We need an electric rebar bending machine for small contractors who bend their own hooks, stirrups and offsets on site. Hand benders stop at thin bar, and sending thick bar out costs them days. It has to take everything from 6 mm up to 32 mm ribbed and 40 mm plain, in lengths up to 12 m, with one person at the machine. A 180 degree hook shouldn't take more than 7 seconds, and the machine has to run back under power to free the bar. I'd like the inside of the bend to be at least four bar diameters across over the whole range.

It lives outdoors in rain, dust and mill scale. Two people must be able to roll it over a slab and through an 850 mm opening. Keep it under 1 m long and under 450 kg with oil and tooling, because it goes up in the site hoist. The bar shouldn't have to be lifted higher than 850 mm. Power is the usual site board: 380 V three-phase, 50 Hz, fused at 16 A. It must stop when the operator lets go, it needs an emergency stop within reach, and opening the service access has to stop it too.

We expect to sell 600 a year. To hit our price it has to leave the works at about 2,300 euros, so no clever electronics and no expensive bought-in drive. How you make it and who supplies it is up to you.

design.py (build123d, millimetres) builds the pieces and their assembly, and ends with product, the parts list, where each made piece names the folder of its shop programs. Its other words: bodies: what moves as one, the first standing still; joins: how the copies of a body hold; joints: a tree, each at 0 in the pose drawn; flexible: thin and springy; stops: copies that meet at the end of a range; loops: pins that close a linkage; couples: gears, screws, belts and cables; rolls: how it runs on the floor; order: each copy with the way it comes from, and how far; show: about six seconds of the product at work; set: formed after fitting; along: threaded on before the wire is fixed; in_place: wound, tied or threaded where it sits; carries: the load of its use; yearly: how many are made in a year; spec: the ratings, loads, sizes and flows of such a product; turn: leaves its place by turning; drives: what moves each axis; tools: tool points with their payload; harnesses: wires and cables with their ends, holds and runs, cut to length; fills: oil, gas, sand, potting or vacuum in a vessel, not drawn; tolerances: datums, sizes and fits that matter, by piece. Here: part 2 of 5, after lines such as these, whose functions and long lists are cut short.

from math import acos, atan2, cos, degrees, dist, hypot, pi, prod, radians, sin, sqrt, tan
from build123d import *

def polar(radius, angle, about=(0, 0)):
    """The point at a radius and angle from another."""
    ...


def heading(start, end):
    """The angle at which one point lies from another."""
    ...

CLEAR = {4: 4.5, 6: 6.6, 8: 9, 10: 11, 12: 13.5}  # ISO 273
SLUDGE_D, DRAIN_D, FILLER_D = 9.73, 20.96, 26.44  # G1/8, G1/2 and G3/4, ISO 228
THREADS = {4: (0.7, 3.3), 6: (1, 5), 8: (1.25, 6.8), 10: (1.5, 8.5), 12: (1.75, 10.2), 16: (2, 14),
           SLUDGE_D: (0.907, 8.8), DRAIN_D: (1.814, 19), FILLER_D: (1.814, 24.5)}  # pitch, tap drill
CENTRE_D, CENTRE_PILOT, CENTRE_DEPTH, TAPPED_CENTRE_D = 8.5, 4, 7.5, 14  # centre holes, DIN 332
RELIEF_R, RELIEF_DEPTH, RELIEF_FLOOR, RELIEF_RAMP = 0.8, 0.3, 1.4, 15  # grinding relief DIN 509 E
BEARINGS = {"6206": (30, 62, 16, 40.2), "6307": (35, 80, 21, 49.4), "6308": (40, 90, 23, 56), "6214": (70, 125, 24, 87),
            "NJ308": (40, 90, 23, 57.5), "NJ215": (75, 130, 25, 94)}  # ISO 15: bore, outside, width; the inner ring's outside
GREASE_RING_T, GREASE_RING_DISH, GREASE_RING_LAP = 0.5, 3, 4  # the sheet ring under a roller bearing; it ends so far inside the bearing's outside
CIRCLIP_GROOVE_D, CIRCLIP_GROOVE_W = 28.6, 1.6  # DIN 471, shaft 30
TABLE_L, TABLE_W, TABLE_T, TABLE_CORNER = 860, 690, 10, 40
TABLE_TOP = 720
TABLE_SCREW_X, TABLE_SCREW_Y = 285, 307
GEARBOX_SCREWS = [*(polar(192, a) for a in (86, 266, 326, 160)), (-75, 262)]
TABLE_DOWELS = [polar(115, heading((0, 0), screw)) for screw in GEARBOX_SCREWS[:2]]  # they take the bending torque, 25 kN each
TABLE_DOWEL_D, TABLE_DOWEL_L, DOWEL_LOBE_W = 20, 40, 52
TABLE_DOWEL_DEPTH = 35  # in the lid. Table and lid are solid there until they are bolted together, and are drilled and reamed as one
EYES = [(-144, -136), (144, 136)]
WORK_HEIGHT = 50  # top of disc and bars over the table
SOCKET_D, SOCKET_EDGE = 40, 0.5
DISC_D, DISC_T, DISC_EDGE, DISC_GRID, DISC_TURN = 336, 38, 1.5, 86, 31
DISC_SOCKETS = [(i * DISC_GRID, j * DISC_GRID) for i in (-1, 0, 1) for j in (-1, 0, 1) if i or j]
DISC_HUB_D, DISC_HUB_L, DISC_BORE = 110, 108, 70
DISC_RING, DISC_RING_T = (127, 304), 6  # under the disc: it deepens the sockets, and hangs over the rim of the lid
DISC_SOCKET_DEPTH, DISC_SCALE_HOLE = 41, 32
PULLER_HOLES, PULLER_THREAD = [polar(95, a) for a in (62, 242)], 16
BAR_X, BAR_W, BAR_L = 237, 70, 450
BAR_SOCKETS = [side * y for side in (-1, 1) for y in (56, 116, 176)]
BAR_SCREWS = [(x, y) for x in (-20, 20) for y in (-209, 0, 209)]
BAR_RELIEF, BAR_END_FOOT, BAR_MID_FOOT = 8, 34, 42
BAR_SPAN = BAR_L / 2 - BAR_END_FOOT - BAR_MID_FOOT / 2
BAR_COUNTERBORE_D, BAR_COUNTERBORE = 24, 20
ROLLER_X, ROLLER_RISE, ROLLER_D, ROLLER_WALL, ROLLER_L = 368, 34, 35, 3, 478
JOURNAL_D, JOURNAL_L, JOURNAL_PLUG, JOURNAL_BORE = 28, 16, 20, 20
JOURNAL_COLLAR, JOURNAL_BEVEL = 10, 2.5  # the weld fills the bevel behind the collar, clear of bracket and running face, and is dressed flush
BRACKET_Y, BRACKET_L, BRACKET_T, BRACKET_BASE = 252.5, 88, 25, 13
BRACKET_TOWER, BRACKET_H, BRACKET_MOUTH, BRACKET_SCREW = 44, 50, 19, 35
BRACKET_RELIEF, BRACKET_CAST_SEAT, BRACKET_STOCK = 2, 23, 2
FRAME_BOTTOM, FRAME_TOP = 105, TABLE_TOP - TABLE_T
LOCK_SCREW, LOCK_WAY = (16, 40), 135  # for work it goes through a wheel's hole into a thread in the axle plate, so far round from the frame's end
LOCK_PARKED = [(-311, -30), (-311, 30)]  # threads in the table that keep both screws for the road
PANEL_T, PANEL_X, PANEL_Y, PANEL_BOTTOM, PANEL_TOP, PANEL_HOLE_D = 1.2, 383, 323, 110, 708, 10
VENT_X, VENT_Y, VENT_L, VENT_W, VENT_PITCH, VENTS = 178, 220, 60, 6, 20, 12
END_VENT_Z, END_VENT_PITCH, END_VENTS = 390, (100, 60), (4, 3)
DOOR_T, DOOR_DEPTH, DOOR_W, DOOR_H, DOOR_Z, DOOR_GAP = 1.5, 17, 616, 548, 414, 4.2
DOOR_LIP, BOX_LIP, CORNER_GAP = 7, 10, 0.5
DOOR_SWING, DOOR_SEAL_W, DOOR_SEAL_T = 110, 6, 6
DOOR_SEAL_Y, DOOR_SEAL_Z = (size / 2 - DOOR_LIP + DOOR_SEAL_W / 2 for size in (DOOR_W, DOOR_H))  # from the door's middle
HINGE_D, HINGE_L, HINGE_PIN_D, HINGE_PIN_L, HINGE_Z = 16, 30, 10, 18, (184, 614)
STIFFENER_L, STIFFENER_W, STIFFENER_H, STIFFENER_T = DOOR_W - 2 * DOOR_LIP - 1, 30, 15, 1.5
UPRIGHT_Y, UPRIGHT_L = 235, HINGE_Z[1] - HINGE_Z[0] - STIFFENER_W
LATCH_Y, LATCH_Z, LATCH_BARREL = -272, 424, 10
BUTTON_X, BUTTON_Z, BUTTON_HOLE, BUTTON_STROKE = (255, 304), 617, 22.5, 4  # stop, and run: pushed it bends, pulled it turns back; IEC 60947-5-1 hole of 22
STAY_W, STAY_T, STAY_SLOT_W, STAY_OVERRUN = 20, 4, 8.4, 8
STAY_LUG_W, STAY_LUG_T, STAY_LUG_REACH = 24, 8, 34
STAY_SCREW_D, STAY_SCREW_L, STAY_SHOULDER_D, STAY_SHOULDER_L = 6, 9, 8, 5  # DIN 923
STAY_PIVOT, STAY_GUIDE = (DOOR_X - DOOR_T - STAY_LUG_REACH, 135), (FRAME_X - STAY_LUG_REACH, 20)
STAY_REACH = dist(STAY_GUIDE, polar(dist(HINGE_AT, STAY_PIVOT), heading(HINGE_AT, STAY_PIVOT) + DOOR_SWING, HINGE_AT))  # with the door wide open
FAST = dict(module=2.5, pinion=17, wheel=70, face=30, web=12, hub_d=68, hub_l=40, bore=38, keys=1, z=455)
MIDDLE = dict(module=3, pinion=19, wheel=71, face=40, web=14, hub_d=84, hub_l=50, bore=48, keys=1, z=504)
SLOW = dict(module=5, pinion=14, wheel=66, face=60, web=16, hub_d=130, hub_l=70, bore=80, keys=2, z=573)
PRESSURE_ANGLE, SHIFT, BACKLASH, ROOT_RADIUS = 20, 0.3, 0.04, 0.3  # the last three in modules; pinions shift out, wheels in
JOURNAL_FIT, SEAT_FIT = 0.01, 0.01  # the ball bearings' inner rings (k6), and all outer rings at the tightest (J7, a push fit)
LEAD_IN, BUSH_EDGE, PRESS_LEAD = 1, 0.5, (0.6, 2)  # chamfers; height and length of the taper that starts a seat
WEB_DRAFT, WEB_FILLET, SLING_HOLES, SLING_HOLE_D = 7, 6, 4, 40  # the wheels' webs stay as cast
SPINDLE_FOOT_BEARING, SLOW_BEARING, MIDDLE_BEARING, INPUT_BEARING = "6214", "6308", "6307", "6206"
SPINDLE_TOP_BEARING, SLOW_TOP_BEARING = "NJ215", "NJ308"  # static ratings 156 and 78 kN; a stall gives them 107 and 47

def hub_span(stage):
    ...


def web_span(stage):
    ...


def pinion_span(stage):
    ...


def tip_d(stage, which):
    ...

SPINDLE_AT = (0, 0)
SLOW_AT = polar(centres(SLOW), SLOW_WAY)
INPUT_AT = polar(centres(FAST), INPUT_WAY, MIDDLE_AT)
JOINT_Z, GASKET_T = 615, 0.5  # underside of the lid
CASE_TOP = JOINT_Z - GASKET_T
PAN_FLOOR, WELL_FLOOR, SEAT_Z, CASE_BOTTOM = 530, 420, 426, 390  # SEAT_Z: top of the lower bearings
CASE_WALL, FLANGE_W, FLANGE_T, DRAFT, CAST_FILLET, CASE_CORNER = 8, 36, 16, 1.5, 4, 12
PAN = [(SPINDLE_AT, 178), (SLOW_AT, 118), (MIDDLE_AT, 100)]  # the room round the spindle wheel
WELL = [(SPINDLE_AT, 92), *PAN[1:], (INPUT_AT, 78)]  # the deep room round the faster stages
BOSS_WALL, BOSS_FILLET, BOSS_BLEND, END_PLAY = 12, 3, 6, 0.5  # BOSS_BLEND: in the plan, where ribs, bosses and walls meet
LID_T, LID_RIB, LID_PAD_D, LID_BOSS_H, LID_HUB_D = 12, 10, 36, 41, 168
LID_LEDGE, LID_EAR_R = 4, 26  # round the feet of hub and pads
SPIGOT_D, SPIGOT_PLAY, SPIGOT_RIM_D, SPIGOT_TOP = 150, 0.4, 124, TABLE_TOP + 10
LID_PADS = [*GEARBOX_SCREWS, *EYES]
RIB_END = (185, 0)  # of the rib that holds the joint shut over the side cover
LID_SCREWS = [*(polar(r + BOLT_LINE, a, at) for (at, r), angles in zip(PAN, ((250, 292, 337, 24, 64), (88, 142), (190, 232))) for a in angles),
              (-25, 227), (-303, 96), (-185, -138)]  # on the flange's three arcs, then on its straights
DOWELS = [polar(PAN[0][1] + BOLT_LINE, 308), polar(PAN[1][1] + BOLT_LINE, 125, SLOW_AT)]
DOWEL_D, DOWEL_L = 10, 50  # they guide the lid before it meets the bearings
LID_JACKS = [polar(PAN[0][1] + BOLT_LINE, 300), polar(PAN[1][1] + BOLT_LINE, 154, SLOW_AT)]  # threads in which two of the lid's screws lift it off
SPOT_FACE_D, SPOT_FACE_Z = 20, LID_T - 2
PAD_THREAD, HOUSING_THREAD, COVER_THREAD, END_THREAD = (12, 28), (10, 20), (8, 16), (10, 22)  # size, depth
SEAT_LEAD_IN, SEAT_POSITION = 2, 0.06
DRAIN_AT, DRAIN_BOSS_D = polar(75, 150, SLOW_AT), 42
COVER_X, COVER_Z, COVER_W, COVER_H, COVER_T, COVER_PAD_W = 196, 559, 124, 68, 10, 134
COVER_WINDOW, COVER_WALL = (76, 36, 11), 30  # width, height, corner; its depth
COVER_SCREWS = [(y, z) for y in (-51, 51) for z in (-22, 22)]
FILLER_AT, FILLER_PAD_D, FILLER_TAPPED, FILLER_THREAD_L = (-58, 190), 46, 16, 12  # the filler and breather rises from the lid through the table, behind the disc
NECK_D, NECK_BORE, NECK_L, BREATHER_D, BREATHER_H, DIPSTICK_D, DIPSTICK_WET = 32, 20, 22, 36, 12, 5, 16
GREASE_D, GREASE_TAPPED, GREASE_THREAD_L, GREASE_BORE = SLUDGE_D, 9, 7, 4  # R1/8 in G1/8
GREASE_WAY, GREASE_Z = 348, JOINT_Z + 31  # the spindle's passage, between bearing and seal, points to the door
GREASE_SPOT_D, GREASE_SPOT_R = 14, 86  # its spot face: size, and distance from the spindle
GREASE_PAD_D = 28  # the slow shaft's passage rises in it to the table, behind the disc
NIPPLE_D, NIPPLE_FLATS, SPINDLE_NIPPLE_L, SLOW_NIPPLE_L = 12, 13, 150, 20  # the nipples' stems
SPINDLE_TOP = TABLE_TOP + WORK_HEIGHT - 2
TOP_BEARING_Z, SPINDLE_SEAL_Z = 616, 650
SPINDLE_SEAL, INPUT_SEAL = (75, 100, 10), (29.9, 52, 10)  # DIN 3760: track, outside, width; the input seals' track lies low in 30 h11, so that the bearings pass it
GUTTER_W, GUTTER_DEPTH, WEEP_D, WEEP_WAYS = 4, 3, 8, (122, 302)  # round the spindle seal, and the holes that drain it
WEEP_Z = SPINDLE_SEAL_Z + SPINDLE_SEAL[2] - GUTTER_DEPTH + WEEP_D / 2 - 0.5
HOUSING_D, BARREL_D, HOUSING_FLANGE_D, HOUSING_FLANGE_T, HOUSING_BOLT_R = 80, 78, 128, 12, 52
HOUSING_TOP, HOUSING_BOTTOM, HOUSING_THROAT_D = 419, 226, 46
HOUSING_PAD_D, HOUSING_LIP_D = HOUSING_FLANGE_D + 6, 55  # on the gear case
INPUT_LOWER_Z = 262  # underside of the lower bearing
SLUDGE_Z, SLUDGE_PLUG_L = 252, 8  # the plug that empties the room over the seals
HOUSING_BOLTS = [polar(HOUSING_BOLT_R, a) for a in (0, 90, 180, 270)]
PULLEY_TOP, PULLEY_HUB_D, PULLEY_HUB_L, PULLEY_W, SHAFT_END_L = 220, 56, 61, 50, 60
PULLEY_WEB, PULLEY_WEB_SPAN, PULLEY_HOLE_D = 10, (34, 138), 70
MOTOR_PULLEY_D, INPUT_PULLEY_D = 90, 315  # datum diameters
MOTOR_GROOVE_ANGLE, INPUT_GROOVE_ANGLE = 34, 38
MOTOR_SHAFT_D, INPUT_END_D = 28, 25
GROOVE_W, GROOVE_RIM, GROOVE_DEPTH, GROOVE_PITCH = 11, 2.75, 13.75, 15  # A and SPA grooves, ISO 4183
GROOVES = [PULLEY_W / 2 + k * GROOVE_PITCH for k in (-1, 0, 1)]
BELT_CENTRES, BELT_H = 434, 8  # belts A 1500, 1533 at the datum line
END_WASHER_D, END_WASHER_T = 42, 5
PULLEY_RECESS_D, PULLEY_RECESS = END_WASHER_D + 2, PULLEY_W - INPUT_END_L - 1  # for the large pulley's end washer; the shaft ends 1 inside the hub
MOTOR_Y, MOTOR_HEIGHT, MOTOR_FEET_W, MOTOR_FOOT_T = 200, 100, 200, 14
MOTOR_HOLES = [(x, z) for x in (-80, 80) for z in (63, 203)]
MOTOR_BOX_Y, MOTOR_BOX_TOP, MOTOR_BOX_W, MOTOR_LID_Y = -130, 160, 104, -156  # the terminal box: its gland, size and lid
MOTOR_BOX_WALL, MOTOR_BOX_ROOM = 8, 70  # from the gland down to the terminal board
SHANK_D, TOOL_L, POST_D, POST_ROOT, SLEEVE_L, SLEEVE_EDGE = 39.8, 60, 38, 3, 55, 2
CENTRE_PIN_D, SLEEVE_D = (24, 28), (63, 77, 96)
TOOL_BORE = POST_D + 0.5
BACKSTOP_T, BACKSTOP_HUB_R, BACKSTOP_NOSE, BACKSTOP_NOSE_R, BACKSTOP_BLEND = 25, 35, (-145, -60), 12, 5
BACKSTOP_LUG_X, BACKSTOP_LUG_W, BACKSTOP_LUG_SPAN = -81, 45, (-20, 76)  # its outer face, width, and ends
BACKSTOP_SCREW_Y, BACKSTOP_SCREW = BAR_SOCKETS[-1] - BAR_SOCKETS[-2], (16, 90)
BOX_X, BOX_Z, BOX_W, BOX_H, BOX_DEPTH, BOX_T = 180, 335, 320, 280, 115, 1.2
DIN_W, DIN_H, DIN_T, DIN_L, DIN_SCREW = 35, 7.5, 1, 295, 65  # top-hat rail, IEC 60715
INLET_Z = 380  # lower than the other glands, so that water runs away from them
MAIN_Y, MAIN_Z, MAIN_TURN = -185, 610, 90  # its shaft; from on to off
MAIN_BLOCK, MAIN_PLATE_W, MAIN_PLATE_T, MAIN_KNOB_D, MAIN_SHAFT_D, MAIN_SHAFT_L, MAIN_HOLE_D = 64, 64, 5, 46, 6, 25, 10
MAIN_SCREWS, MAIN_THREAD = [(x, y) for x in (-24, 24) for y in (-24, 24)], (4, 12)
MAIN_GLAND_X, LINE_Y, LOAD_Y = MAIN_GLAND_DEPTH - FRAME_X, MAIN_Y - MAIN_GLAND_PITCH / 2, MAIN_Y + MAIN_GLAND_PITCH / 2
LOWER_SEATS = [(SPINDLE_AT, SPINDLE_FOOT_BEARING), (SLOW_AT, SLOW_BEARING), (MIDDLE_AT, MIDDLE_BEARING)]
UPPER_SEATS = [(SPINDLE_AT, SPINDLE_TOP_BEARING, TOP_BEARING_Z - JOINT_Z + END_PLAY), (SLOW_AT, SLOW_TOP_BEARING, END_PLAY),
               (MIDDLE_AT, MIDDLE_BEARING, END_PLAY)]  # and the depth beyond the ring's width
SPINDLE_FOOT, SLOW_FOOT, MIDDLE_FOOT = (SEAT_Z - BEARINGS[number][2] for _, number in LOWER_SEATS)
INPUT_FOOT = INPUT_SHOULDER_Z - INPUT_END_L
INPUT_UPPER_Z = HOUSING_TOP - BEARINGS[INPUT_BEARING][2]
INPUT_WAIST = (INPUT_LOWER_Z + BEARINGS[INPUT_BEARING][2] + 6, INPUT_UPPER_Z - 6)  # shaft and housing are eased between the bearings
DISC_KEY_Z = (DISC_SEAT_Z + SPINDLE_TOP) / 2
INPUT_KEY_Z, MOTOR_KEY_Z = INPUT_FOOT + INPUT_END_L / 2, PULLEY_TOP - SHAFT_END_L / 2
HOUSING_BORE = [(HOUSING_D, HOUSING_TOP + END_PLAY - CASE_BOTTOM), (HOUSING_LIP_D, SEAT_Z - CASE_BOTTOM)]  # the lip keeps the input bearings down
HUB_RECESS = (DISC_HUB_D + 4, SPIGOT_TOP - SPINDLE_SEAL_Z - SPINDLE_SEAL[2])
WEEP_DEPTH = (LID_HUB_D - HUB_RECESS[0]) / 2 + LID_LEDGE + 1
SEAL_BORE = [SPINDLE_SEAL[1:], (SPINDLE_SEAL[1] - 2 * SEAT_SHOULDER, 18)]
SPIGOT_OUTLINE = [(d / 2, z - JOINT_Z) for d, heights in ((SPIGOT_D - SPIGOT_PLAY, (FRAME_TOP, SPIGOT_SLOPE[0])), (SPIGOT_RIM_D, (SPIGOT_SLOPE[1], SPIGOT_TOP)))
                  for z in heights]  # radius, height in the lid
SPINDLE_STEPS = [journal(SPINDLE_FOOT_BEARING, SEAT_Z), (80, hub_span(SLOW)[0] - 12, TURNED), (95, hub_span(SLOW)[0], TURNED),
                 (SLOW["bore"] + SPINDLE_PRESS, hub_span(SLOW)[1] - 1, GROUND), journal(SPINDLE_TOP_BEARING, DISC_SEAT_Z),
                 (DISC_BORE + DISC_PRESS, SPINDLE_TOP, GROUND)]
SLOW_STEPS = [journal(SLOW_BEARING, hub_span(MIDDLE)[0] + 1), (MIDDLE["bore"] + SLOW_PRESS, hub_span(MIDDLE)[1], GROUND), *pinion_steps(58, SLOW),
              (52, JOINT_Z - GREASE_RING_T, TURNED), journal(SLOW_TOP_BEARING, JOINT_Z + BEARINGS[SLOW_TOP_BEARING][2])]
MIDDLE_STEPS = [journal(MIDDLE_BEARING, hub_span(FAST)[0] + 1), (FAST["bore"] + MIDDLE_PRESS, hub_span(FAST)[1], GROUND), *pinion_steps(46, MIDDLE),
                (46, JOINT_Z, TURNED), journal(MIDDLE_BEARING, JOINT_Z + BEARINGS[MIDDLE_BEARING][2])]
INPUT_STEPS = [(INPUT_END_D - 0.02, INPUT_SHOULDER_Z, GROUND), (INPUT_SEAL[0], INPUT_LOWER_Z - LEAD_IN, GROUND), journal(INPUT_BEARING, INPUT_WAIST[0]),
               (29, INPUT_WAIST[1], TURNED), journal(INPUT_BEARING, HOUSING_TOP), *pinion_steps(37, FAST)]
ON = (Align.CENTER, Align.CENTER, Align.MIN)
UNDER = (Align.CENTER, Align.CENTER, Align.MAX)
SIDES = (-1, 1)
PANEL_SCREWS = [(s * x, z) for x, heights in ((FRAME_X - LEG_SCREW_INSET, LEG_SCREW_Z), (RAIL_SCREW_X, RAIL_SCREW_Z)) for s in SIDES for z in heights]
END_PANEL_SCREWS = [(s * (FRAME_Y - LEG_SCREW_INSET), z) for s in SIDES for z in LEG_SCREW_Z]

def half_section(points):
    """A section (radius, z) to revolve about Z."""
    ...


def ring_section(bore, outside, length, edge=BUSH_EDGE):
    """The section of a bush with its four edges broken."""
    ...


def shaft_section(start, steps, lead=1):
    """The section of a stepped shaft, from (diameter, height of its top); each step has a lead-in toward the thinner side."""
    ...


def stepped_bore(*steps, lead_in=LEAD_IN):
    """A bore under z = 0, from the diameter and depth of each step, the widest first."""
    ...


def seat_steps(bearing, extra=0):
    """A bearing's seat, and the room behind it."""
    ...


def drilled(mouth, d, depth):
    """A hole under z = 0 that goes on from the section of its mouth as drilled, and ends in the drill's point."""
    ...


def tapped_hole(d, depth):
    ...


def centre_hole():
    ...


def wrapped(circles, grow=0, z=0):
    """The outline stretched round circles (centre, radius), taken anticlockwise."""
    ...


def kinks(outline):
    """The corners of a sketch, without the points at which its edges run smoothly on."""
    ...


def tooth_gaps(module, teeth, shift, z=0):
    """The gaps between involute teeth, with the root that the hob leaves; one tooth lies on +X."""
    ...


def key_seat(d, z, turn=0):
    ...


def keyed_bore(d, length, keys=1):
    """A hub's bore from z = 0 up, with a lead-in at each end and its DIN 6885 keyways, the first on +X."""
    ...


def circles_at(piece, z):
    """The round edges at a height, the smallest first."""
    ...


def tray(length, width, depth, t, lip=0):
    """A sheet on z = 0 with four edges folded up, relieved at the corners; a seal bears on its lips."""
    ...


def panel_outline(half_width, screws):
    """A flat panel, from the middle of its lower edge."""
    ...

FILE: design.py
def make_front_panel():
    with BuildPart() as panel:
        extrude(panel_outline(PANEL_X, PANEL_SCREWS), PANEL_T)
        with Locations(*[(x, BUTTON_Z - PANEL_BOTTOM) for x in BUTTON_X]):
            Hole(BUTTON_HOLE / 2)
        with Locations(*[(BOX_X + s * DIN_SCREW, BOX_Z - PANEL_BOTTOM) for s in SIDES]):
            Hole(CLEAR[4] / 2)
    return panel.part


def make_back_panel():
    with BuildPart() as panel:
        extrude(panel_outline(PANEL_X, PANEL_SCREWS), PANEL_T)
    return panel.part


def make_end_panel():
    """Takes the supply's gland and the main switch; its slots let the motor's air out"""
    with BuildPart() as panel:
        with BuildSketch():
            add(panel_outline(PANEL_Y, END_PANEL_SCREWS))
            with Locations((0, END_VENT_Z - PANEL_BOTTOM)), GridLocations(*END_VENT_PITCH, *END_VENTS):
                SlotOverall(VENT_L, VENT_W, mode=Mode.SUBTRACT)
        extrude(amount=PANEL_T)
        with Locations((-LINE_Y, INLET_Z - PANEL_BOTTOM)):
            Hole(20.5 / 2)
        with Locations((-MAIN_Y, MAIN_Z - PANEL_BOTTOM)):
            Hole(MAIN_HOLE_D / 2)
            with Locations(*MAIN_SCREWS):
                Hole(CLEAR[4] / 2)
    return panel.part


def make_door():
    """Its outer face on z = 0; +X points to the latch."""
    with BuildPart() as door:
        add(tray(DOOR_W, DOOR_H, DOOR_DEPTH, DOOR_T, DOOR_LIP))
        with Locations((-LATCH_Y, LATCH_Z - DOOR_Z)):
            Hole((LATCH_BARREL + 0.2) / 2)
    return door.part


def door_tube(length):
    with BuildPart() as tube:
        with BuildSketch(Plane.YZ):
            RectangleRounded(STIFFENER_W, STIFFENER_H, 2 * STIFFENER_T)
            offset(amount=-STIFFENER_T, mode=Mode.SUBTRACT)
        extrude(amount=length / 2, both=True)
    return tube.part


def make_door_stiffener():
    """From each hinge across the door, between its lips"""
    return door_tube(STIFFENER_L)


def make_door_upright():
    """Closes the stiffeners to a frame, which a push on the door's corner doesn't twist"""
    return door_tube(UPRIGHT_L)


def make_door_seal():
    """On the door's upright lips"""
    with BuildPart() as seal:
        Box(DOOR_SEAL_W, 2 * DOOR_SEAL_Z + DOOR_SEAL_W, DOOR_SEAL_T, align=ON)
    return seal.part


def make_sill_seal():
    """On the door's level lips"""
    with BuildPart() as seal:
        Box(2 * DOOR_SEAL_Y - DOOR_SEAL_W, DOOR_SEAL_W, DOOR_SEAL_T, align=ON)
    return seal.part


def make_door_stay():
    """About its pivot; the far end of its slot stops the door"""
    start = round(dist(STAY_PIVOT, STAY_GUIDE)) - STAY_OVERRUN
    with BuildPart() as stay:
        with BuildSketch():
            SlotCenterPoint((STAY_REACH / 2, 0), (STAY_REACH, 0), STAY_W)
            SlotCenterPoint(((start + STAY_REACH) / 2, 0), (STAY_REACH, 0), STAY_SLOT_W, mode=Mode.SUBTRACT)
            Circle(STAY_SLOT_W / 2, mode=Mode.SUBTRACT)
        extrude(amount=STAY_T)
    return stay.part


def make_stay_lug():
    """Under z = 0, about its screw"""
    with BuildPart() as lug:
        with BuildSketch():
            Circle(STAY_LUG_W / 2)
            Rectangle(STAY_LUG_REACH, STAY_LUG_W, align=(Align.MIN, Align.CENTER))
        extrude(amount=-STAY_LUG_T)
        Hole(STAY_SCREW_D / 2)
    return lug.part


def make_hinge_pin():
    with BuildPart() as pin:
        revolve(shaft_section(0, [(HINGE_D, HINGE_L), (HINGE_PIN_D - 0.3, HINGE_L + HINGE_PIN_L)]), Axis.Z)
    return pin.part


def make_hinge_barrel():
    with BuildPart() as barrel:
        revolve(ring_section(HINGE_PIN_D, HINGE_D, HINGE_L), Axis.Z)
    return barrel.part


# ---------------------------------------------------------------- table and what stands on it

def make_table():
    with BuildPart() as table:
        with BuildSketch():
            RectangleRounded(TABLE_L, TABLE_W, TABLE_CORNER)
            Circle(SPIGOT_D / 2, mode=Mode.SUBTRACT)
        extrude(amount=TABLE_T)
        with GridLocations(2 * TABLE_SCREW_X, 2 * TABLE_SCREW_Y, 2, 2):
            Hole(CLEAR[10] / 2)
        with Locations(*GEARBOX_SCREWS, *EYES, *[(s * BAR_X + x, y) for s in SIDES for x, y in BAR_SCREWS]):
            Hole(CLEAR[12] / 2)
        with GridLocations(2 * ROLLER_X, 2 * BRACKET_Y, 2, 2), GridLocations(2 * BRACKET_SCREW, 0, 2, 1):
            Hole(8 / 2)
        with Locations(*TABLE_DOWELS):
            Hole(TABLE_DOWEL_D / 2)
        with Locations(FILLER_AT):
            Hole(NECK_D / 2 + 1)
        with Locations(*LOCK_PARKED):
            Hole(LOCK_SCREW[0] / 2)
        with Locations(SLOW_AT):
            Hole(NIPPLE_D / 2 + 1)
    return table.part


def make_socket_bar():
    """Stands on three feet, so that scale falls out of its sockets."""
    with BuildPart() as bar:
        Box(BAR_W, BAR_L, WORK_HEIGHT, align=ON)
        chamfer(bar.edges().group_by(Axis.Z)[-1], SOCKET_EDGE)
        with GridLocations(0, BAR_MID_FOOT + BAR_SPAN, 1, 2):
            Box(BAR_W, BAR_SPAN, BAR_RELIEF, align=ON, mode=Mode.SUBTRACT)
        with Locations(*[(0, y, WORK_HEIGHT) for y in BAR_SOCKETS]):
            CounterSinkHole(SOCKET_D / 2, SOCKET_D / 2 + SOCKET_EDGE, counter_sink_angle=90)
        with Locations(*[(x, y, WORK_HEIGHT) for x, y in BAR_SCREWS]):
            CounterBoreHole(CLEAR[12] / 2, BAR_COUNTERBORE_D / 2, BAR_COUNTERBORE)
    return bar.part


def bracket_casting():
    """Parted at y = 0, with stock under its feet."""
    with BuildPart() as bracket:
        with BuildSketch(Plane.XZ) as outline:
            with Locations((0, -BRACKET_STOCK)):
                Rectangle(BRACKET_L, BRACKET_BASE + BRACKET_STOCK, align=(Align.CENTER, Align.MIN))
            Rectangle(BRACKET_TOWER, BRACKET_H, align=(Align.CENTER, Align.MIN))
            chamfer(outline.vertices().group_by(Axis.Y)[-1], 4)
            fillet(outline.vertices().group_by(Axis.Y)[1].sort_by(Axis.X)[1:3], BOSS_FILLET)
            with Locations((0, ROLLER_RISE)):
                Circle(BRACKET_CAST_SEAT / 2, mode=Mode.SUBTRACT)
                Rectangle(BRACKET_MOUTH, BRACKET_H, align=(Align.CENTER, Align.MIN), mode=Mode.SUBTRACT)
            with Locations((0, BRACKET_RELIEF)):  # between the feet
                Trapezoid(BRACKET_TOWER, 5, 30, align=(Align.CENTER, Align.MAX), mode=Mode.SUBTRACT)
        extrude(amount=BRACKET_T / 2, taper=DRAFT)
        mirror(about=Plane.XZ)
    return bracket.part


def make_roller_bracket():
    with BuildPart() as bracket:
        add(bracket_casting())
        split(bisect_by=Plane.XY)
        with Locations(Plane.XZ), Locations((0, ROLLER_RISE)):
            Hole(JOURNAL_D / 2)
        with GridLocations(2 * BRACKET_SCREW, 0, 2, 1):
            Hole(CLEAR[8] / 2)
    return bracket.part


def make_roller_tube():
    with BuildPart() as tube:
        Cylinder(ROLLER_D / 2, ROLLER_L - 2 * JOURNAL_COLLAR)
        Hole(ROLLER_D / 2 - ROLLER_WALL)
    return tube.part


def make_roller_journal():
    """Its collar seats on the tube's end and runs against the bracket; its bore vents the tube for welding."""
    plug, collar, pin = ROLLER_D / 2 - ROLLER_WALL - 0.1, ROLLER_D / 2, JOURNAL_D / 2 - 0.2
    shoulder = JOURNAL_PLUG + JOURNAL_COLLAR
    length = shoulder + JOURNAL_L
    with BuildPart() as journal:
        revolve(half_section([(0, 0), (plug, 0), (plug, JOURNAL_PLUG), (collar - JOURNAL_BEVEL, JOURNAL_PLUG), (collar, JOURNAL_PLUG + JOURNAL_BEVEL),
                              (collar, shoulder), (pin, shoulder), (pin, length), (0, length)]), Axis.Z)
        chamfer(circles_at(journal, 0) + circles_at(journal, length), LEAD_IN)
        chamfer(circles_at(journal, shoulder)[-1], BUSH_EDGE)
        Hole(JOURNAL_BORE / 2)
    return journal.part


def make_disc():
    """From the face of its hub up."""
    with BuildPart() as disc:
        revolve(shaft_section(0, [(DISC_HUB_D, DISC_HUB_L - DISC_T), (DISC_D, DISC_HUB_L)], DISC_EDGE), Axis.Z)
        fillet(circles_at(disc, DISC_HUB_L - DISC_T)[0], CAST_FILLET)
        with Locations(hanging((0, 0), DISC_HUB_L - DISC_T)):
            add(make_washer(*DISC_RING, DISC_RING_T))
        chamfer(circles_at(disc, DISC_HUB_L - DISC_T - DISC_RING_T)[-1], DISC_EDGE)
        add(keyed_bore(DISC_BORE, DISC_HUB_L, 2), mode=Mode.SUBTRACT)
        with Locations(*[(*at, DISC_HUB_L) for at in DISC_SOCKETS]):
            Hole(DISC_SCALE_HOLE / 2)
            CounterSinkHole(SOCKET_D / 2, SOCKET_D / 2 + SOCKET_EDGE, DISC_SOCKET_DEPTH, 90)
        with Locations(*[(*at, DISC_HUB_L) for at in PULLER_HOLES]):
            Hole(PULLER_THREAD / 2)
    return disc.part


def tool_pin(d, shank=WORK_HEIGHT):
    """Stands in a socket; the post's root radius runs out at the socket's mouth"""
    run = sqrt(POST_ROOT**2 - max(POST_ROOT - (SHANK_D - d) / 2, 0) ** 2)
    with BuildPart() as pin:
        Cylinder(SHANK_D / 2, shank + TOOL_L, align=ON)
        with BuildSketch(Plane.XZ), Locations((d / 2, shank + run - POST_ROOT)):
            RectangleRounded(SHANK_D, 2 * TOOL_L, POST_ROOT, align=Align.MIN)
        revolve(axis=Axis.Z, mode=Mode.SUBTRACT)
        chamfer(circles_at(pin, 0), LEAD_IN)
        chamfer(circles_at(pin, shank + TOOL_L), 2)
    return pin.part


def make_centre_pin_24():
    return tool_pin(CENTRE_PIN_D[0])


def make_centre_pin_28():
    return tool_pin(CENTRE_PIN_D[1])


def make_centre_and_stop_pin():
    return tool_pin(POST_D)


def make_bending_pin():
    return tool_pin(POST_D, DISC_SOCKET_DEPTH)


def tool_sleeve(d):
    """Turns on a pin, and sets the radius of the bend"""
    with BuildPart() as sleeve:
        revolve(ring_section(TOOL_BORE, d, SLEEVE_L, SLEEVE_EDGE), Axis.Z)
    return sleeve.part


def make_sleeve_63():
    return tool_sleeve(SLEEVE_D[0])


def make_sleeve_77():
    return tool_sleeve(SLEEVE_D[1])


def make_sleeve_96():
    return tool_sleeve(SLEEVE_D[2])


def make_backstop():
    """Holds bar to 24 close to the centre tool. It swings on a pin in a socket bar, and its screw bears on the next pin"""
    low, high = BACKSTOP_LUG_SPAN
    with BuildPart() as arm:
        with BuildSketch() as outline:
            add(wrapped([((0, 0), BACKSTOP_HUB_R), (BACKSTOP_NOSE, BACKSTOP_NOSE_R)]))
            with Locations((BACKSTOP_LUG_X, low)):
                Rectangle(BACKSTOP_LUG_W, high - low, align=Align.MIN)
            fillet(kinks(outline), BACKSTOP_BLEND)
        extrude(amount=BACKSTOP_T)
        with Locations((0, 0, BACKSTOP_T), hanging((0, 0), 0)):
            CounterSinkHole(TOOL_BORE / 2, TOOL_BORE / 2 + SLEEVE_EDGE, counter_sink_angle=90)
        with Locations(facing(LEFT, BACKSTOP_LUG_X, BACKSTOP_SCREW_Y, BACKSTOP_T / 2)):
            Hole(BACKSTOP_SCREW[0] / 2)
    return arm.part


# ---------------------------------------------------------------- gearbox

def drafted(outline, start, end):
    """What an outline gives in the sand: it lies at the height start, and narrows toward end."""
    solids = []
    for face in outline.faces():
        with BuildPart() as body:
            extrude(Pos(Z=start) * face, end - start, dir=(0, 0, 1))
            draft(body.faces().filter_by(Axis.Z, reverse=True), Plane.XY.offset(start), DRAFT if end > start else -DRAFT)
        solids += body.solids()
    return Compound(solids)


def basin(outline, floor, corner):
    """From the flange's face, z = 0, down to a floor with round corners."""
    with BuildPart() as step:
        add(drafted(outline, 0, floor - CASE_TOP))
        fillet(step.edges().group_by(Axis.Z)[0], corner)
    return step.part


def case_room(grow=0):
    """The stepped room of the gear case."""
    with BuildPart() as room:
        for circles, floor in ((PAN, PAN_FLOOR), (WELL, WELL_FLOOR)):
            add(basin(wrapped(circles, grow), floor - grow, CAST_FILLET + grow))
    return room.part


def roots(casting, z):
    """The edges at which walls, ribs and bosses rise from a level face."""
    return casting.faces().filter_by(Axis.Z).filter_by_position(Axis.Z, z - 0.01, z + 0.01).sort_by(SortBy.AREA)[-1].inner_wires().edges()


def hung(body, z):
    """What hangs under a height, with a fillet toward the face that will lie there."""
    with BuildPart() as part:
        add(body)
        with Locations((0, 0, z)):
            Box(TABLE_L, TABLE_W, -z, align=ON)
        fillet(roots(part, z), CAST_FILLET)
        with Locations((0, 0, z)):
            Box(TABLE_L, TABLE_W, -z, align=ON, mode=Mode.SUBTRACT)
    return part.part


def pan_outside():
    """With the pad of the side cover."""
    with BuildSketch() as outline:
        add(wrapped(PAN, CASE_WALL))
        RectangleRounded(COVER_X + 3 * CASE_CORNER, COVER_PAD_W, 2 * CASE_CORNER, align=(Align.MIN, Align.CENTER))
        fillet(kinks(outline), BOSS_BLEND)
    with BuildPart() as pan:
        add(hung(basin(outline.sketch, PAN_FLOOR - CASE_WALL, CASE_CORNER), -FLANGE_T))
        split(bisect_by=Plane.YZ.offset(COVER_X), keep=Keep.BOTTOM)
    return pan.part


def well_outside():
    """With the fillet by which it hangs under the flat of the pan."""
    z, body = PAN_FLOOR - CASE_WALL - CASE_TOP, basin(wrapped(WELL, CASE_WALL), WELL_FLOOR - CASE_WALL, CASE_CORNER)
    with BuildPart() as well:
        add(hung(body, z))
        extrude(wrapped(PAN, -CASE_WALL, z), -CAST_FILLET, mode=Mode.INTERSECT)
        add(body)
    return well.part


def floor_bosses(*more):
    """The outline of the bosses that carry the shafts, and of more (centre, diameter)."""
    with BuildSketch() as outline:
        for at, d in (*((at, BEARINGS[number][1] + 2 * BOSS_WALL) for at, number in LOWER_SEATS), (INPUT_AT, HOUSING_PAD_D), *more):
            with Locations(at):
                Circle(d / 2)
        fillet(kinks(outline), BOSS_BLEND)
    return outline.sketch


def gear_case_casting(stock=0):
    """On the spindle's axis, parted at the flange's face, z = 0. The bosses under its floor are cast longer by stock."""
    floor = WELL_FLOOR - CASE_TOP
    with BuildPart() as case:
        add([drafted(wrapped(PAN, FLANGE_W), 0, -FLANGE_T), pan_outside(), well_outside()])
        add(case_room(), mode=Mode.SUBTRACT)
        add(drafted(floor_bosses(), floor, SEAT_Z - CASE_TOP))
        add(drafted(floor_bosses((DRAIN_AT, DRAIN_BOSS_D)), floor - CASE_WALL, CASE_BOTTOM - stock - CASE_TOP))
        for z in (floor, floor - CASE_WALL):
            fillet(roots(case, z), BOSS_FILLET)
    return case.part


def make_gear_case():
    cover = Plane.YZ.offset(COVER_X).shift_origin((COVER_X, 0, COVER_Z - CASE_TOP))
    with BuildPart() as case:
        add(gear_case_casting())
        for at, number in LOWER_SEATS:
            with Locations((*at, SEAT_Z - CASE_TOP)):
                add(stepped_bore(*seat_steps(number), lead_in=SEAT_LEAD_IN), mode=Mode.SUBTRACT)
        with Locations(hanging(INPUT_AT, CASE_BOTTOM - CASE_TOP)):
            add(stepped_bore(*HOUSING_BORE), mode=Mode.SUBTRACT)
            with Locations(*HOUSING_BOLTS):
                add(tapped_hole(*HOUSING_THREAD), mode=Mode.SUBTRACT)
        with Locations(DRAIN_AT):
            Hole(DRAIN_D / 2)
        with Locations(*LID_SCREWS):
            Hole(10 / 2, FLANGE_T)
        with Locations(*DOWELS):
            Hole(DOWEL_D / 2, FLANGE_T)
        with BuildSketch(cover):
            RectangleRounded(*COVER_WINDOW)
        extrude(amount=-COVER_WALL, mode=Mode.SUBTRACT)
        with Locations(cover), Locations(*COVER_SCREWS):
            add(tapped_hole(*COVER_THREAD), mode=Mode.SUBTRACT)
    return case.part


def lid_outline():
    """The flange, with an ear under each pad that stands over its edge."""
    with BuildSketch() as outline:
        add(wrapped(PAN, FLANGE_W))
        with Locations(*LID_PADS):
            Circle(LID_EAR_R)
        fillet(kinks(outline), 2 * BOSS_BLEND)
    return outline.sketch


def lid_pads(grow=0):
    """The plan of what bears under the table: the hub with a lobe for each dowel, seven pads, and the bosses of filler and grease nipple."""
    with BuildSketch() as plan:
        Circle(LID_HUB_D / 2 + grow)
        SlotCenterPoint(SPINDLE_AT, TABLE_DOWELS[0], DOWEL_LOBE_W + 2 * grow)
        fillet(kinks(plan), BOSS_BLEND + LID_LEDGE - grow)
        for points, d in ((LID_PADS, LID_PAD_D), ([FILLER_AT], FILLER_PAD_D), ([SLOW_AT], GREASE_PAD_D)):
            with Locations(*points):
                Circle(d / 2 + grow)
    return plan.sketch


def lid_ribs():
    """The plan of the bearing bosses, the feet of hub and pads, and the ribs between them."""
    bosses = [*((at, BEARINGS[number][1] / 2 + BOSS_WALL) for at, number, _ in UPPER_SEATS[1:]), (RIB_END, LID_RIB)]
    ribs = [*((SPINDLE_AT, end) for end in (*GEARBOX_SCREWS[:3], *EYES, RIB_END, SLOW_AT)), (SLOW_AT, GEARBOX_SCREWS[-1]), (SLOW_AT, FILLER_AT)]
    with BuildSketch() as plan:
        add(lid_pads(LID_LEDGE))
        for at, radius in bosses:
            with Locations(at):
                Circle(radius)
        for start, end in ribs:
            with Locations(Location(start, heading(start, end))):
                Rectangle(dist(start, end), LID_RIB, align=(Align.MIN, Align.CENTER))
        fillet(kinks(plan), BOSS_BLEND)
    return plan.sketch


def lid_casting(stock=0):
    """On the spindle's axis, parted at the joint, z = 0. Its hub and pads are cast higher by stock."""
    with BuildPart() as lid:
        add(drafted(lid_outline(), 0, LID_T))
        add(drafted(lid_ribs(), LID_T, LID_BOSS_H))
        add(drafted(lid_pads(), LID_BOSS_H, FRAME_TOP - JOINT_Z + stock))
        for z in (LID_T, LID_BOSS_H):
            fillet(roots(lid, z), BOSS_FILLET)
    return lid.part


def weep_holes():
    """The mouth of each on the lid's hub, facing outward."""
    return [facing((*polar(1, way), 0), *polar(LID_HUB_D / 2 + LID_LEDGE, way), WEEP_Z - JOINT_Z) for way in WEEP_WAYS]


def grease_mouths(base=JOINT_Z):
    """Of the spindle's passage and the slow shaft's, facing outward, with heights over base."""
    return facing((*polar(1, GREASE_WAY), 0), *polar(GREASE_SPOT_R, GREASE_WAY), GREASE_Z - base), at(SLOW_AT, FRAME_TOP - base)


def make_gear_case_lid():
    """Its rim stands up inside the disc's ring. The seal lies flush in a collar, over a gutter that drains through the hub."""
    pads, (recess_d, recess_depth), (spindle_mouth, slow_mouth) = FRAME_TOP - JOINT_Z, HUB_RECESS, grease_mouths()
    with BuildPart() as lid:
        add(lid_casting())
        revolve(half_section([(0, pads), *SPIGOT_OUTLINE, (0, SPIGOT_TOP - JOINT_Z)]), Axis.Z)
        for at, number, extra in UPPER_SEATS:
            with Locations(hanging(at, 0)):
                add(stepped_bore(*seat_steps(number, extra), lead_in=SEAT_LEAD_IN), mode=Mode.SUBTRACT)
        with Locations((0, 0, SPIGOT_TOP - JOINT_Z)):
            add(stepped_bore(HUB_RECESS), mode=Mode.SUBTRACT)
            with Locations((0, 0, -recess_depth)):
                add(stepped_bore(*SEAL_BORE), mode=Mode.SUBTRACT)
            with Locations(hanging((0, 0), -recess_depth)):
                add(make_washer(recess_d - 2 * GUTTER_W, recess_d, GUTTER_DEPTH), mode=Mode.SUBTRACT)
        with Locations(*weep_holes()):
            add(drilled([(WEEP_D / 2, 0)], WEEP_D, WEEP_DEPTH), mode=Mode.SUBTRACT)
        with Locations(*[(*at, pads) for at in LID_PADS]):
            add(tapped_hole(*PAD_THREAD), mode=Mode.SUBTRACT)
        with Locations(*[(*at, pads) for at in TABLE_DOWELS]):
            Hole(TABLE_DOWEL_D / 2, TABLE_DOWEL_DEPTH)
        with Locations(spindle_mouth):
            Cylinder(GREASE_SPOT_D / 2, LID_LEDGE, align=ON, mode=Mode.SUBTRACT)
            add(tapped_hole(GREASE_D, GREASE_TAPPED), mode=Mode.SUBTRACT)
            Hole(GREASE_BORE / 2, GREASE_SPOT_R)
        with Locations(slow_mouth):
            CounterBoreHole(THREADS[GREASE_D][1] / 2, GREASE_D / 2, GREASE_TAPPED)
        with Locations((*FILLER_AT, pads)):
            CounterBoreHole(THREADS[FILLER_D][1] / 2, FILLER_D / 2, FILLER_TAPPED)
        with Locations(*[(*at, SPOT_FACE_Z) for at in LID_SCREWS]):
            Hole(CLEAR[10] / 2)
            Cylinder(SPOT_FACE_D / 2, LID_T, align=ON, mode=Mode.SUBTRACT)
        with Locations(*DOWELS):
            Hole(DOWEL_D / 2)
        with Locations(*LID_JACKS):
            Hole(10 / 2)
    return lid.part


def make_lid_gasket():
    with BuildPart() as gasket:
        extrude(wrapped(PAN, FLANGE_W), GASKET_T)
        extrude(wrapped(PAN), GASKET_T, mode=Mode.SUBTRACT)
        with Locations(*LID_SCREWS, *DOWELS):
            Hole(CLEAR[10] / 2)
    return gasket.part


def cover_outline():
    with BuildSketch() as outline:
        RectangleRounded(COVER_W, COVER_H, 10)
        with Locations(*COVER_SCREWS):
            Circle(CLEAR[8] / 2, mode=Mode.SUBTRACT)
    return outline.sketch


def make_side_cover():
    """Comes off at an oil change, to look at the spindle wheel's teeth."""
    with BuildPart() as cover:
        extrude(cover_outline(), COVER_T)
    return cover.part


def make_cover_gasket():
    with BuildPart() as gasket:
        with BuildSketch():
            add(cover_outline())
            RectangleRounded(*COVER_WINDOW, mode=Mode.SUBTRACT)
        extrude(amount=GASKET_T)
    return gasket.part


def make_input_housing():
    """From its lower end up: two seals, a shoulder, and the seats of both bearings."""
    flange, length = CASE_BOTTOM - GASKET_T, HOUSING_TOP - HOUSING_BOTTOM
    seat_d = BEARINGS[INPUT_BEARING][1] - SEAT_FIT
    (low, high), (rise, run) = (z - HOUSING_BOTTOM for z in INPUT_WAIST), PRESS_LEAD
    with BuildPart() as housing:
        revolve(shaft_section(HOUSING_BOTTOM, [(BARREL_D, flange - HOUSING_FLANGE_T), (HOUSING_FLANGE_D, flange), (HOUSING_D - 0.04, HOUSING_TOP)]), Axis.Z)
        fillet(circles_at(housing, flange - HOUSING_FLANGE_T - HOUSING_BOTTOM)[0], BOSS_FILLET)
        with Locations(hanging((0, 0), 0)):
            add(stepped_bore((INPUT_SEAL[1], 2 * INPUT_SEAL[2]), (HOUSING_THROAT_D, length)), mode=Mode.SUBTRACT)
        with Locations((0, 0, length)):
            add(stepped_bore((seat_d, HOUSING_TOP - INPUT_LOWER_Z)), mode=Mode.SUBTRACT)
        revolve(half_section([(0, low), (seat_d / 2, low), (seat_d / 2 + rise, low + run), (seat_d / 2 + rise, high - run), (seat_d / 2, high), (0, high)]),
                Axis.Z, mode=Mode.SUBTRACT)
        with Locations(*HOUSING_BOLTS):
            Hole(CLEAR[10] / 2)
        with Locations(facing(RIGHT, BARREL_D / 2, 0, SLUDGE_Z - HOUSING_BOTTOM)):
            Hole(SLUDGE_D / 2, BARREL_D / 2)
    return housing.part


def make_housing_gasket():
    with BuildPart() as gasket:
        Cylinder(HOUSING_FLANGE_D / 2, GASKET_T, align=ON)
        Hole((HOUSING_D + 0.5) / 2)
        with Locations(*HOUSING_BOLTS):
            Hole(CLEAR[10] / 2)
    return gasket.part

def turned_shaft(foot, steps, stock=0):
    """A stepped shaft with round roots. Each ground seat starts with a taper and ends in a relief; before grinding it is larger by stock a side."""
    radii, heights = [0, *(d / 2 for d, _, _ in steps), 0], [0, *(top - foot for _, top, _ in steps)]
    points, inner_corners = [(0, 0)], []
    for k, (d, _, ground) in enumerate(steps):
        r = d / 2 + ground * stock
        for z, way, other in ((heights[k], 1, radii[k]), (heights[k + 1], -1, radii[k + 2])):
            drop = d / 2 - other
            if abs(drop) < RELIEF_DEPTH:  # a slight step is a plain taper
                points.append((r, z + way * LEAD_IN / 2))
                continue
            if drop > 0:
                rise, run = PRESS_LEAD if ground else (LEAD_IN, LEAD_IN)
                rise = min(rise, drop)
                end = [(d / 2 - rise, z), (r, z + way * run * (1 + (r - d / 2) / rise))]
            elif ground:
                ramp = RELIEF_FLOOR + (RELIEF_DEPTH + stock) / tan(radians(RELIEF_RAMP))
                end = [(d / 2 - RELIEF_DEPTH, z), (d / 2 - RELIEF_DEPTH, z + way * RELIEF_FLOOR), (r, z + way * ramp)]
            else:
                end = [(r, z)] if -drop > PRESS_LEAD[0] else []
            inner_corners += end[:drop < 0]
            points += end[::way]
    with BuildPart() as shaft:
        with BuildSketch(Plane.XZ) as section:
            Polygon(*points, (0, heights[-1]), align=None)
            fillet([section.vertices().sort_by_distance(corner)[0] for corner in inner_corners], RELIEF_R)
        revolve(axis=Axis.Z)
    return shaft.part


def spindle_socket():
    """For the centre pin."""
    with BuildPart() as socket:
        with Locations((0, 0, SPINDLE_TOP - SPINDLE_FOOT)):
            add(stepped_bore((SOCKET_D, SPINDLE_TOP - TABLE_TOP)))
        fillet(circles_at(socket, TABLE_TOP - SPINDLE_FOOT), RELIEF_R)
    return socket.part


def make_spindle():
    with BuildPart() as spindle:
        add(turned_shaft(SPINDLE_FOOT, SPINDLE_STEPS))
        with Locations(hanging((0, 0), 0)):
            add(centre_hole(), mode=Mode.SUBTRACT)
        add(spindle_socket(), mode=Mode.SUBTRACT)
        for turn in (0, 180):
            add(key_seat(SLOW["bore"], SLOW["z"] - SPINDLE_FOOT, turn), mode=Mode.SUBTRACT)
            add(key_seat(DISC_BORE, DISC_KEY_Z - SPINDLE_FOOT, turn), mode=Mode.SUBTRACT)
    return spindle.part


def pinion_shaft(foot, steps, stage, seat_d, seat_z):
    """A shaft between centres, with the stage's pinion cut on it and one key seat."""
    low, high = pinion_span(stage)
    with BuildPart() as shaft:
        add(turned_shaft(foot, steps))
        with Locations(hanging((0, 0), 0), (0, 0, steps[-1][1] - foot)):
            add(centre_hole(), mode=Mode.SUBTRACT)
        extrude(tooth_gaps(stage["module"], stage["pinion"], SHIFT, stage["z"] - foot), (high - low) / 2 + RELIEF_R, both=True, mode=Mode.SUBTRACT)
        add(key_seat(seat_d, seat_z - foot), mode=Mode.SUBTRACT)
    return shaft.part


def make_slow_shaft():
    return pinion_shaft(SLOW_FOOT, SLOW_STEPS, SLOW, MIDDLE["bore"], MIDDLE["z"])


def make_middle_shaft():
    return pinion_shaft(MIDDLE_FOOT, MIDDLE_STEPS, MIDDLE, FAST["bore"], FAST["z"])


def make_input_shaft():
    with BuildPart() as shaft:
        add(pinion_shaft(INPUT_FOOT, INPUT_STEPS, FAST, INPUT_END_D, INPUT_KEY_Z))
        with Locations(hanging((0, 0), 0)):  # tapped centre hole, DIN 332 D
            add(tapped_hole(*END_THREAD), mode=Mode.SUBTRACT)
            CounterSinkHole(END_THREAD[0] / 2, TAPPED_CENTRE_D / 2, END_THREAD[1], 60)
        with BuildSketch(Plane.XY.offset(INPUT_LOWER_Z - INPUT_FOOT)):
            Circle(CIRCLIP_GROOVE_D)
            Circle(CIRCLIP_GROOVE_D / 2, mode=Mode.SUBTRACT)
        extrude(amount=-CIRCLIP_GROOVE_W, mode=Mode.SUBTRACT)
    return shaft.part


def web_hollows(hub, rim, web, depth, z=0):
    """The sections of a cast wheel's two hollows, between the radii of hub and rim at a web that lies about z."""
    spread = depth * tan(radians(WEB_DRAFT))
    with BuildSketch(Plane.XZ.shift_origin((0, 0, z))) as hollows:
        Polygon((hub, web / 2), (rim, web / 2), (rim + spread, web / 2 + depth), (hub - spread, web / 2 + depth), align=None)
        fillet(hollows.vertices().group_by(Axis.Y)[0], WEB_FILLET)
        mirror(about=Plane.XZ)
    return hollows.sketch


def web_hole(d, web):
    """A cast hole, drafted both ways from the middle of a web."""
    mouth = d / 2 + web * tan(radians(2 * DRAFT))
    with BuildPart() as hole:
        revolve(half_section([(0, -web), (mouth, -web), (d / 2, 0), (mouth, web), (0, web)]), Axis.Z)
    return hole.part


def gear_hollows(stage):
    """What the sand leaves open in a stage's wheel; the heavy one has holes for a sling."""
    (hub, rim), web = web_span(stage), stage["web"]
    with BuildPart() as hollows:
        revolve(web_hollows(hub, rim, web, stage["hub_l"] / 2), Axis.Z)
        if stage is SLOW:
            with PolarLocations((hub + rim) / 2, SLING_HOLES, 45):
                add(web_hole(SLING_HOLE_D, web))
    return hollows.part


def gear_blank(stage):
    """A stage's wheel before hobbing, about its middle: rim, web and keyed hub."""
    with BuildPart() as blank:
        Cylinder(tip_d(stage, "wheel") / 2, stage["face"])
        chamfer(blank.edges().filter_by(GeomType.CIRCLE), LEAD_IN)
        Cylinder(stage["hub_d"] / 2, stage["hub_l"])
        add(gear_hollows(stage), mode=Mode.SUBTRACT)
        with Locations((0, 0, -stage["hub_l"] / 2)):
            add(keyed_bore(stage["bore"], stage["hub_l"], stage["keys"]), mode=Mode.SUBTRACT)
    return blank.part


def gear_wheel(stage):
    with BuildPart() as gear:
        add(gear_blank(stage))
        extrude(tooth_gaps(stage["module"], stage["wheel"], -SHIFT), stage["face"], both=True, mode=Mode.SUBTRACT)
    return gear.part


def make_spindle_gear():
    return gear_wheel(SLOW)


def make_slow_gear():
    """On the slow shaft: the wheel of the middle stage."""
    return gear_wheel(MIDDLE)


def make_middle_gear():
    """On the middle shaft: the wheel of the fast stage."""
    return gear_wheel(FAST)


def spacer(bearing, length, play=0.2):
    """A sleeve between a bearing's inner ring and its neighbour on the shaft."""
    bore, _, _, shoulder = BEARINGS[bearing]
    with BuildPart() as sleeve:
        revolve(ring_section(bore + play, round(shoulder) - 2, length), Axis.Z)
    return sleeve.part


def make_spindle_spacer():
    return spacer(SPINDLE_TOP_BEARING, TOP_BEARING_Z - GREASE_RING_T - hub_span(SLOW)[1])


def make_slow_spacer():
    return spacer(SLOW_BEARING, hub_span(MIDDLE)[0] - SEAT_Z)


def make_middle_spacer():
    return spacer(MIDDLE_BEARING, hub_span(FAST)[0] - SEAT_Z)


def make_input_spacer():
    """Its bore is that of the drawn tube."""
    return spacer(INPUT_BEARING, INPUT_UPPER_Z - INPUT_LOWER_Z - BEARINGS[INPUT_BEARING][2], play=1)


# ---------------------------------------------------------------- belt drive

def vee(datum_d, angle, above, below, z=0):
    """The section of a belt or groove, from so far above the datum line to so far below."""
    r, slope = datum_d / 2, tan(radians(angle / 2))
    return half_section([(r + out, z + s * (GROOVE_W / 2 + out * slope)) for out, s in ((-below, -1), (above, -1), (above, 1), (-below, 1))])


def pulley_blank(datum_d, bore, length):
    hub = [(PULLEY_HUB_D, length)] if length > PULLEY_W else []
    with BuildPart() as blank:
        revolve(shaft_section(0, [(datum_d + 2 * GROOVE_RIM, PULLEY_W), *hub]), Axis.Z)
        add(keyed_bore(bore, length), mode=Mode.SUBTRACT)
    return blank.part


def pulley(datum_d, angle, bore, length):
    with BuildPart() as wheel:
        add(pulley_blank(datum_d, bore, length))
        for z in GROOVES:
            revolve(vee(datum_d, angle, GROOVE_RIM + 1, GROOVE_DEPTH - GROOVE_RIM, z), Axis.Z, mode=Mode.SUBTRACT)
    return wheel.part


def make_motor_pulley():
    return pulley(MOTOR_PULLEY_D, MOTOR_GROOVE_ANGLE, MOTOR_SHAFT_D, PULLEY_HUB_L)


def pulley_hollows():
    with BuildPart() as hollows:
        revolve(web_hollows(*PULLEY_WEB_SPAN, PULLEY_WEB, PULLEY_W / 2, PULLEY_W / 2), Axis.Z)
        with Locations((0, 0, PULLEY_W / 2)), PolarLocations(sum(PULLEY_WEB_SPAN) / 2, 4, 45):
            add(web_hole(PULLEY_HOLE_D, PULLEY_WEB))
    return hollows.part


def make_input_pulley():
    with BuildPart() as wheel:
        add(pulley(INPUT_PULLEY_D, INPUT_GROOVE_ANGLE, INPUT_END_D, PULLEY_W))
        add(pulley_hollows(), mode=Mode.SUBTRACT)
        with Locations(hanging((0, 0), 0)):
            add(stepped_bore((PULLEY_RECESS_D, PULLEY_RECESS)), mode=Mode.SUBTRACT)
    return wheel.part


def make_end_washer():
    return make_washer(CLEAR[10], END_WASHER_D, END_WASHER_T)


def make_belt():
    """About the input pulley, with the motor on +X."""
    path = wrapped([((0, 0), INPUT_PULLEY_D / 2), ((BELT_CENTRES, 0), MOTOR_PULLEY_D / 2)]).wire()
    section = vee(0, INPUT_GROOVE_ANGLE, GROOVE_RIM, BELT_H - GROOVE_RIM)
    with BuildPart() as belt:
        for edge in path.edges():
            start = edge @ 0
            out = start - Vector(BELT_CENTRES if start.X > BELT_CENTRES / 2 else 0, 0)
            sweep(Location(start, degrees(atan2(out.Y, out.X))) * section, edge)
    return belt.part


def make_motor():
    """IEC 100L brake motor: z = 0 at the shaft's shoulder, feet toward +Y."""
    with BuildPart() as motor:
        revolve(half_section([(17.6, 30), (17.6, 3), (42, 3), (50, 16), (80, 24), (84, 42), (76, 42), (76, 235), (97, 235), (97, 355), (80, 375), (0, 375), (0, 30)]), Axis.Z)
        with BuildSketch(Plane.XY.offset(42)), PolarLocations(84, 17, 170, 200, endpoint=True):  # fins
            Rectangle(22, 3)
        extrude(amount=193)
        with BuildSketch(Plane.XY.offset(45)):
            for s in SIDES:
                with Locations((s * (MOTOR_FEET_W / 2 - 28), MOTOR_HEIGHT)):
                    Rectangle(56, MOTOR_FOOT_T, align=(Align.CENTER, Align.MAX))
                with Locations((s * 50, MOTOR_HEIGHT)):
                    Rectangle(12, 55, align=(Align.CENTER, Align.MAX))
        extrude(amount=176)
        with BuildSketch(Plane.XZ.offset(70)), Locations((0, MOTOR_BOX_TOP)):  # terminal box
            RectangleRounded(MOTOR_BOX_W, MOTOR_BOX_W, 8, align=(Align.CENTER, Align.MAX))
        extrude(amount=-MOTOR_LID_Y - 70)
        with Locations(Plane.XZ.offset(-MOTOR_HEIGHT)), Locations(*MOTOR_HOLES):
            Hole(12 / 2, MOTOR_FOOT_T)
        with Locations((0, MOTOR_BOX_Y + 3, MOTOR_BOX_TOP - MOTOR_BOX_WALL)):  # the room over the terminal board
            Box(MOTOR_BOX_W - 12, 58, MOTOR_BOX_ROOM, align=UNDER, mode=Mode.SUBTRACT)
        with Locations((0, MOTOR_BOX_Y, MOTOR_BOX_TOP)):
            Hole(16 / 2, 10)
        with Locations((0, 0, 375)), PolarLocations(48, 18):  # air inlet
            Box(46, 6, 4, align=UNDER, mode=Mode.SUBTRACT)
    return motor.part


def make_motor_terminal_lid():
    with BuildPart() as lid:
        with BuildSketch():
            RectangleRounded(MOTOR_BOX_W, MOTOR_BOX_W, 8)
        extrude(amount=5, taper=20)
    return lid.part


def make_motor_shaft():
    with BuildPart() as shaft:
        revolve(shaft_section(0, [(MOTOR_SHAFT_D, SHAFT_END_L), (35, SHAFT_END_L + 29.9)]), Axis.Z)
        add(key_seat(MOTOR_SHAFT_D, SHAFT_END_L / 2), mode=Mode.SUBTRACT)
        Hole(10 / 2, 24)
    return shaft.part
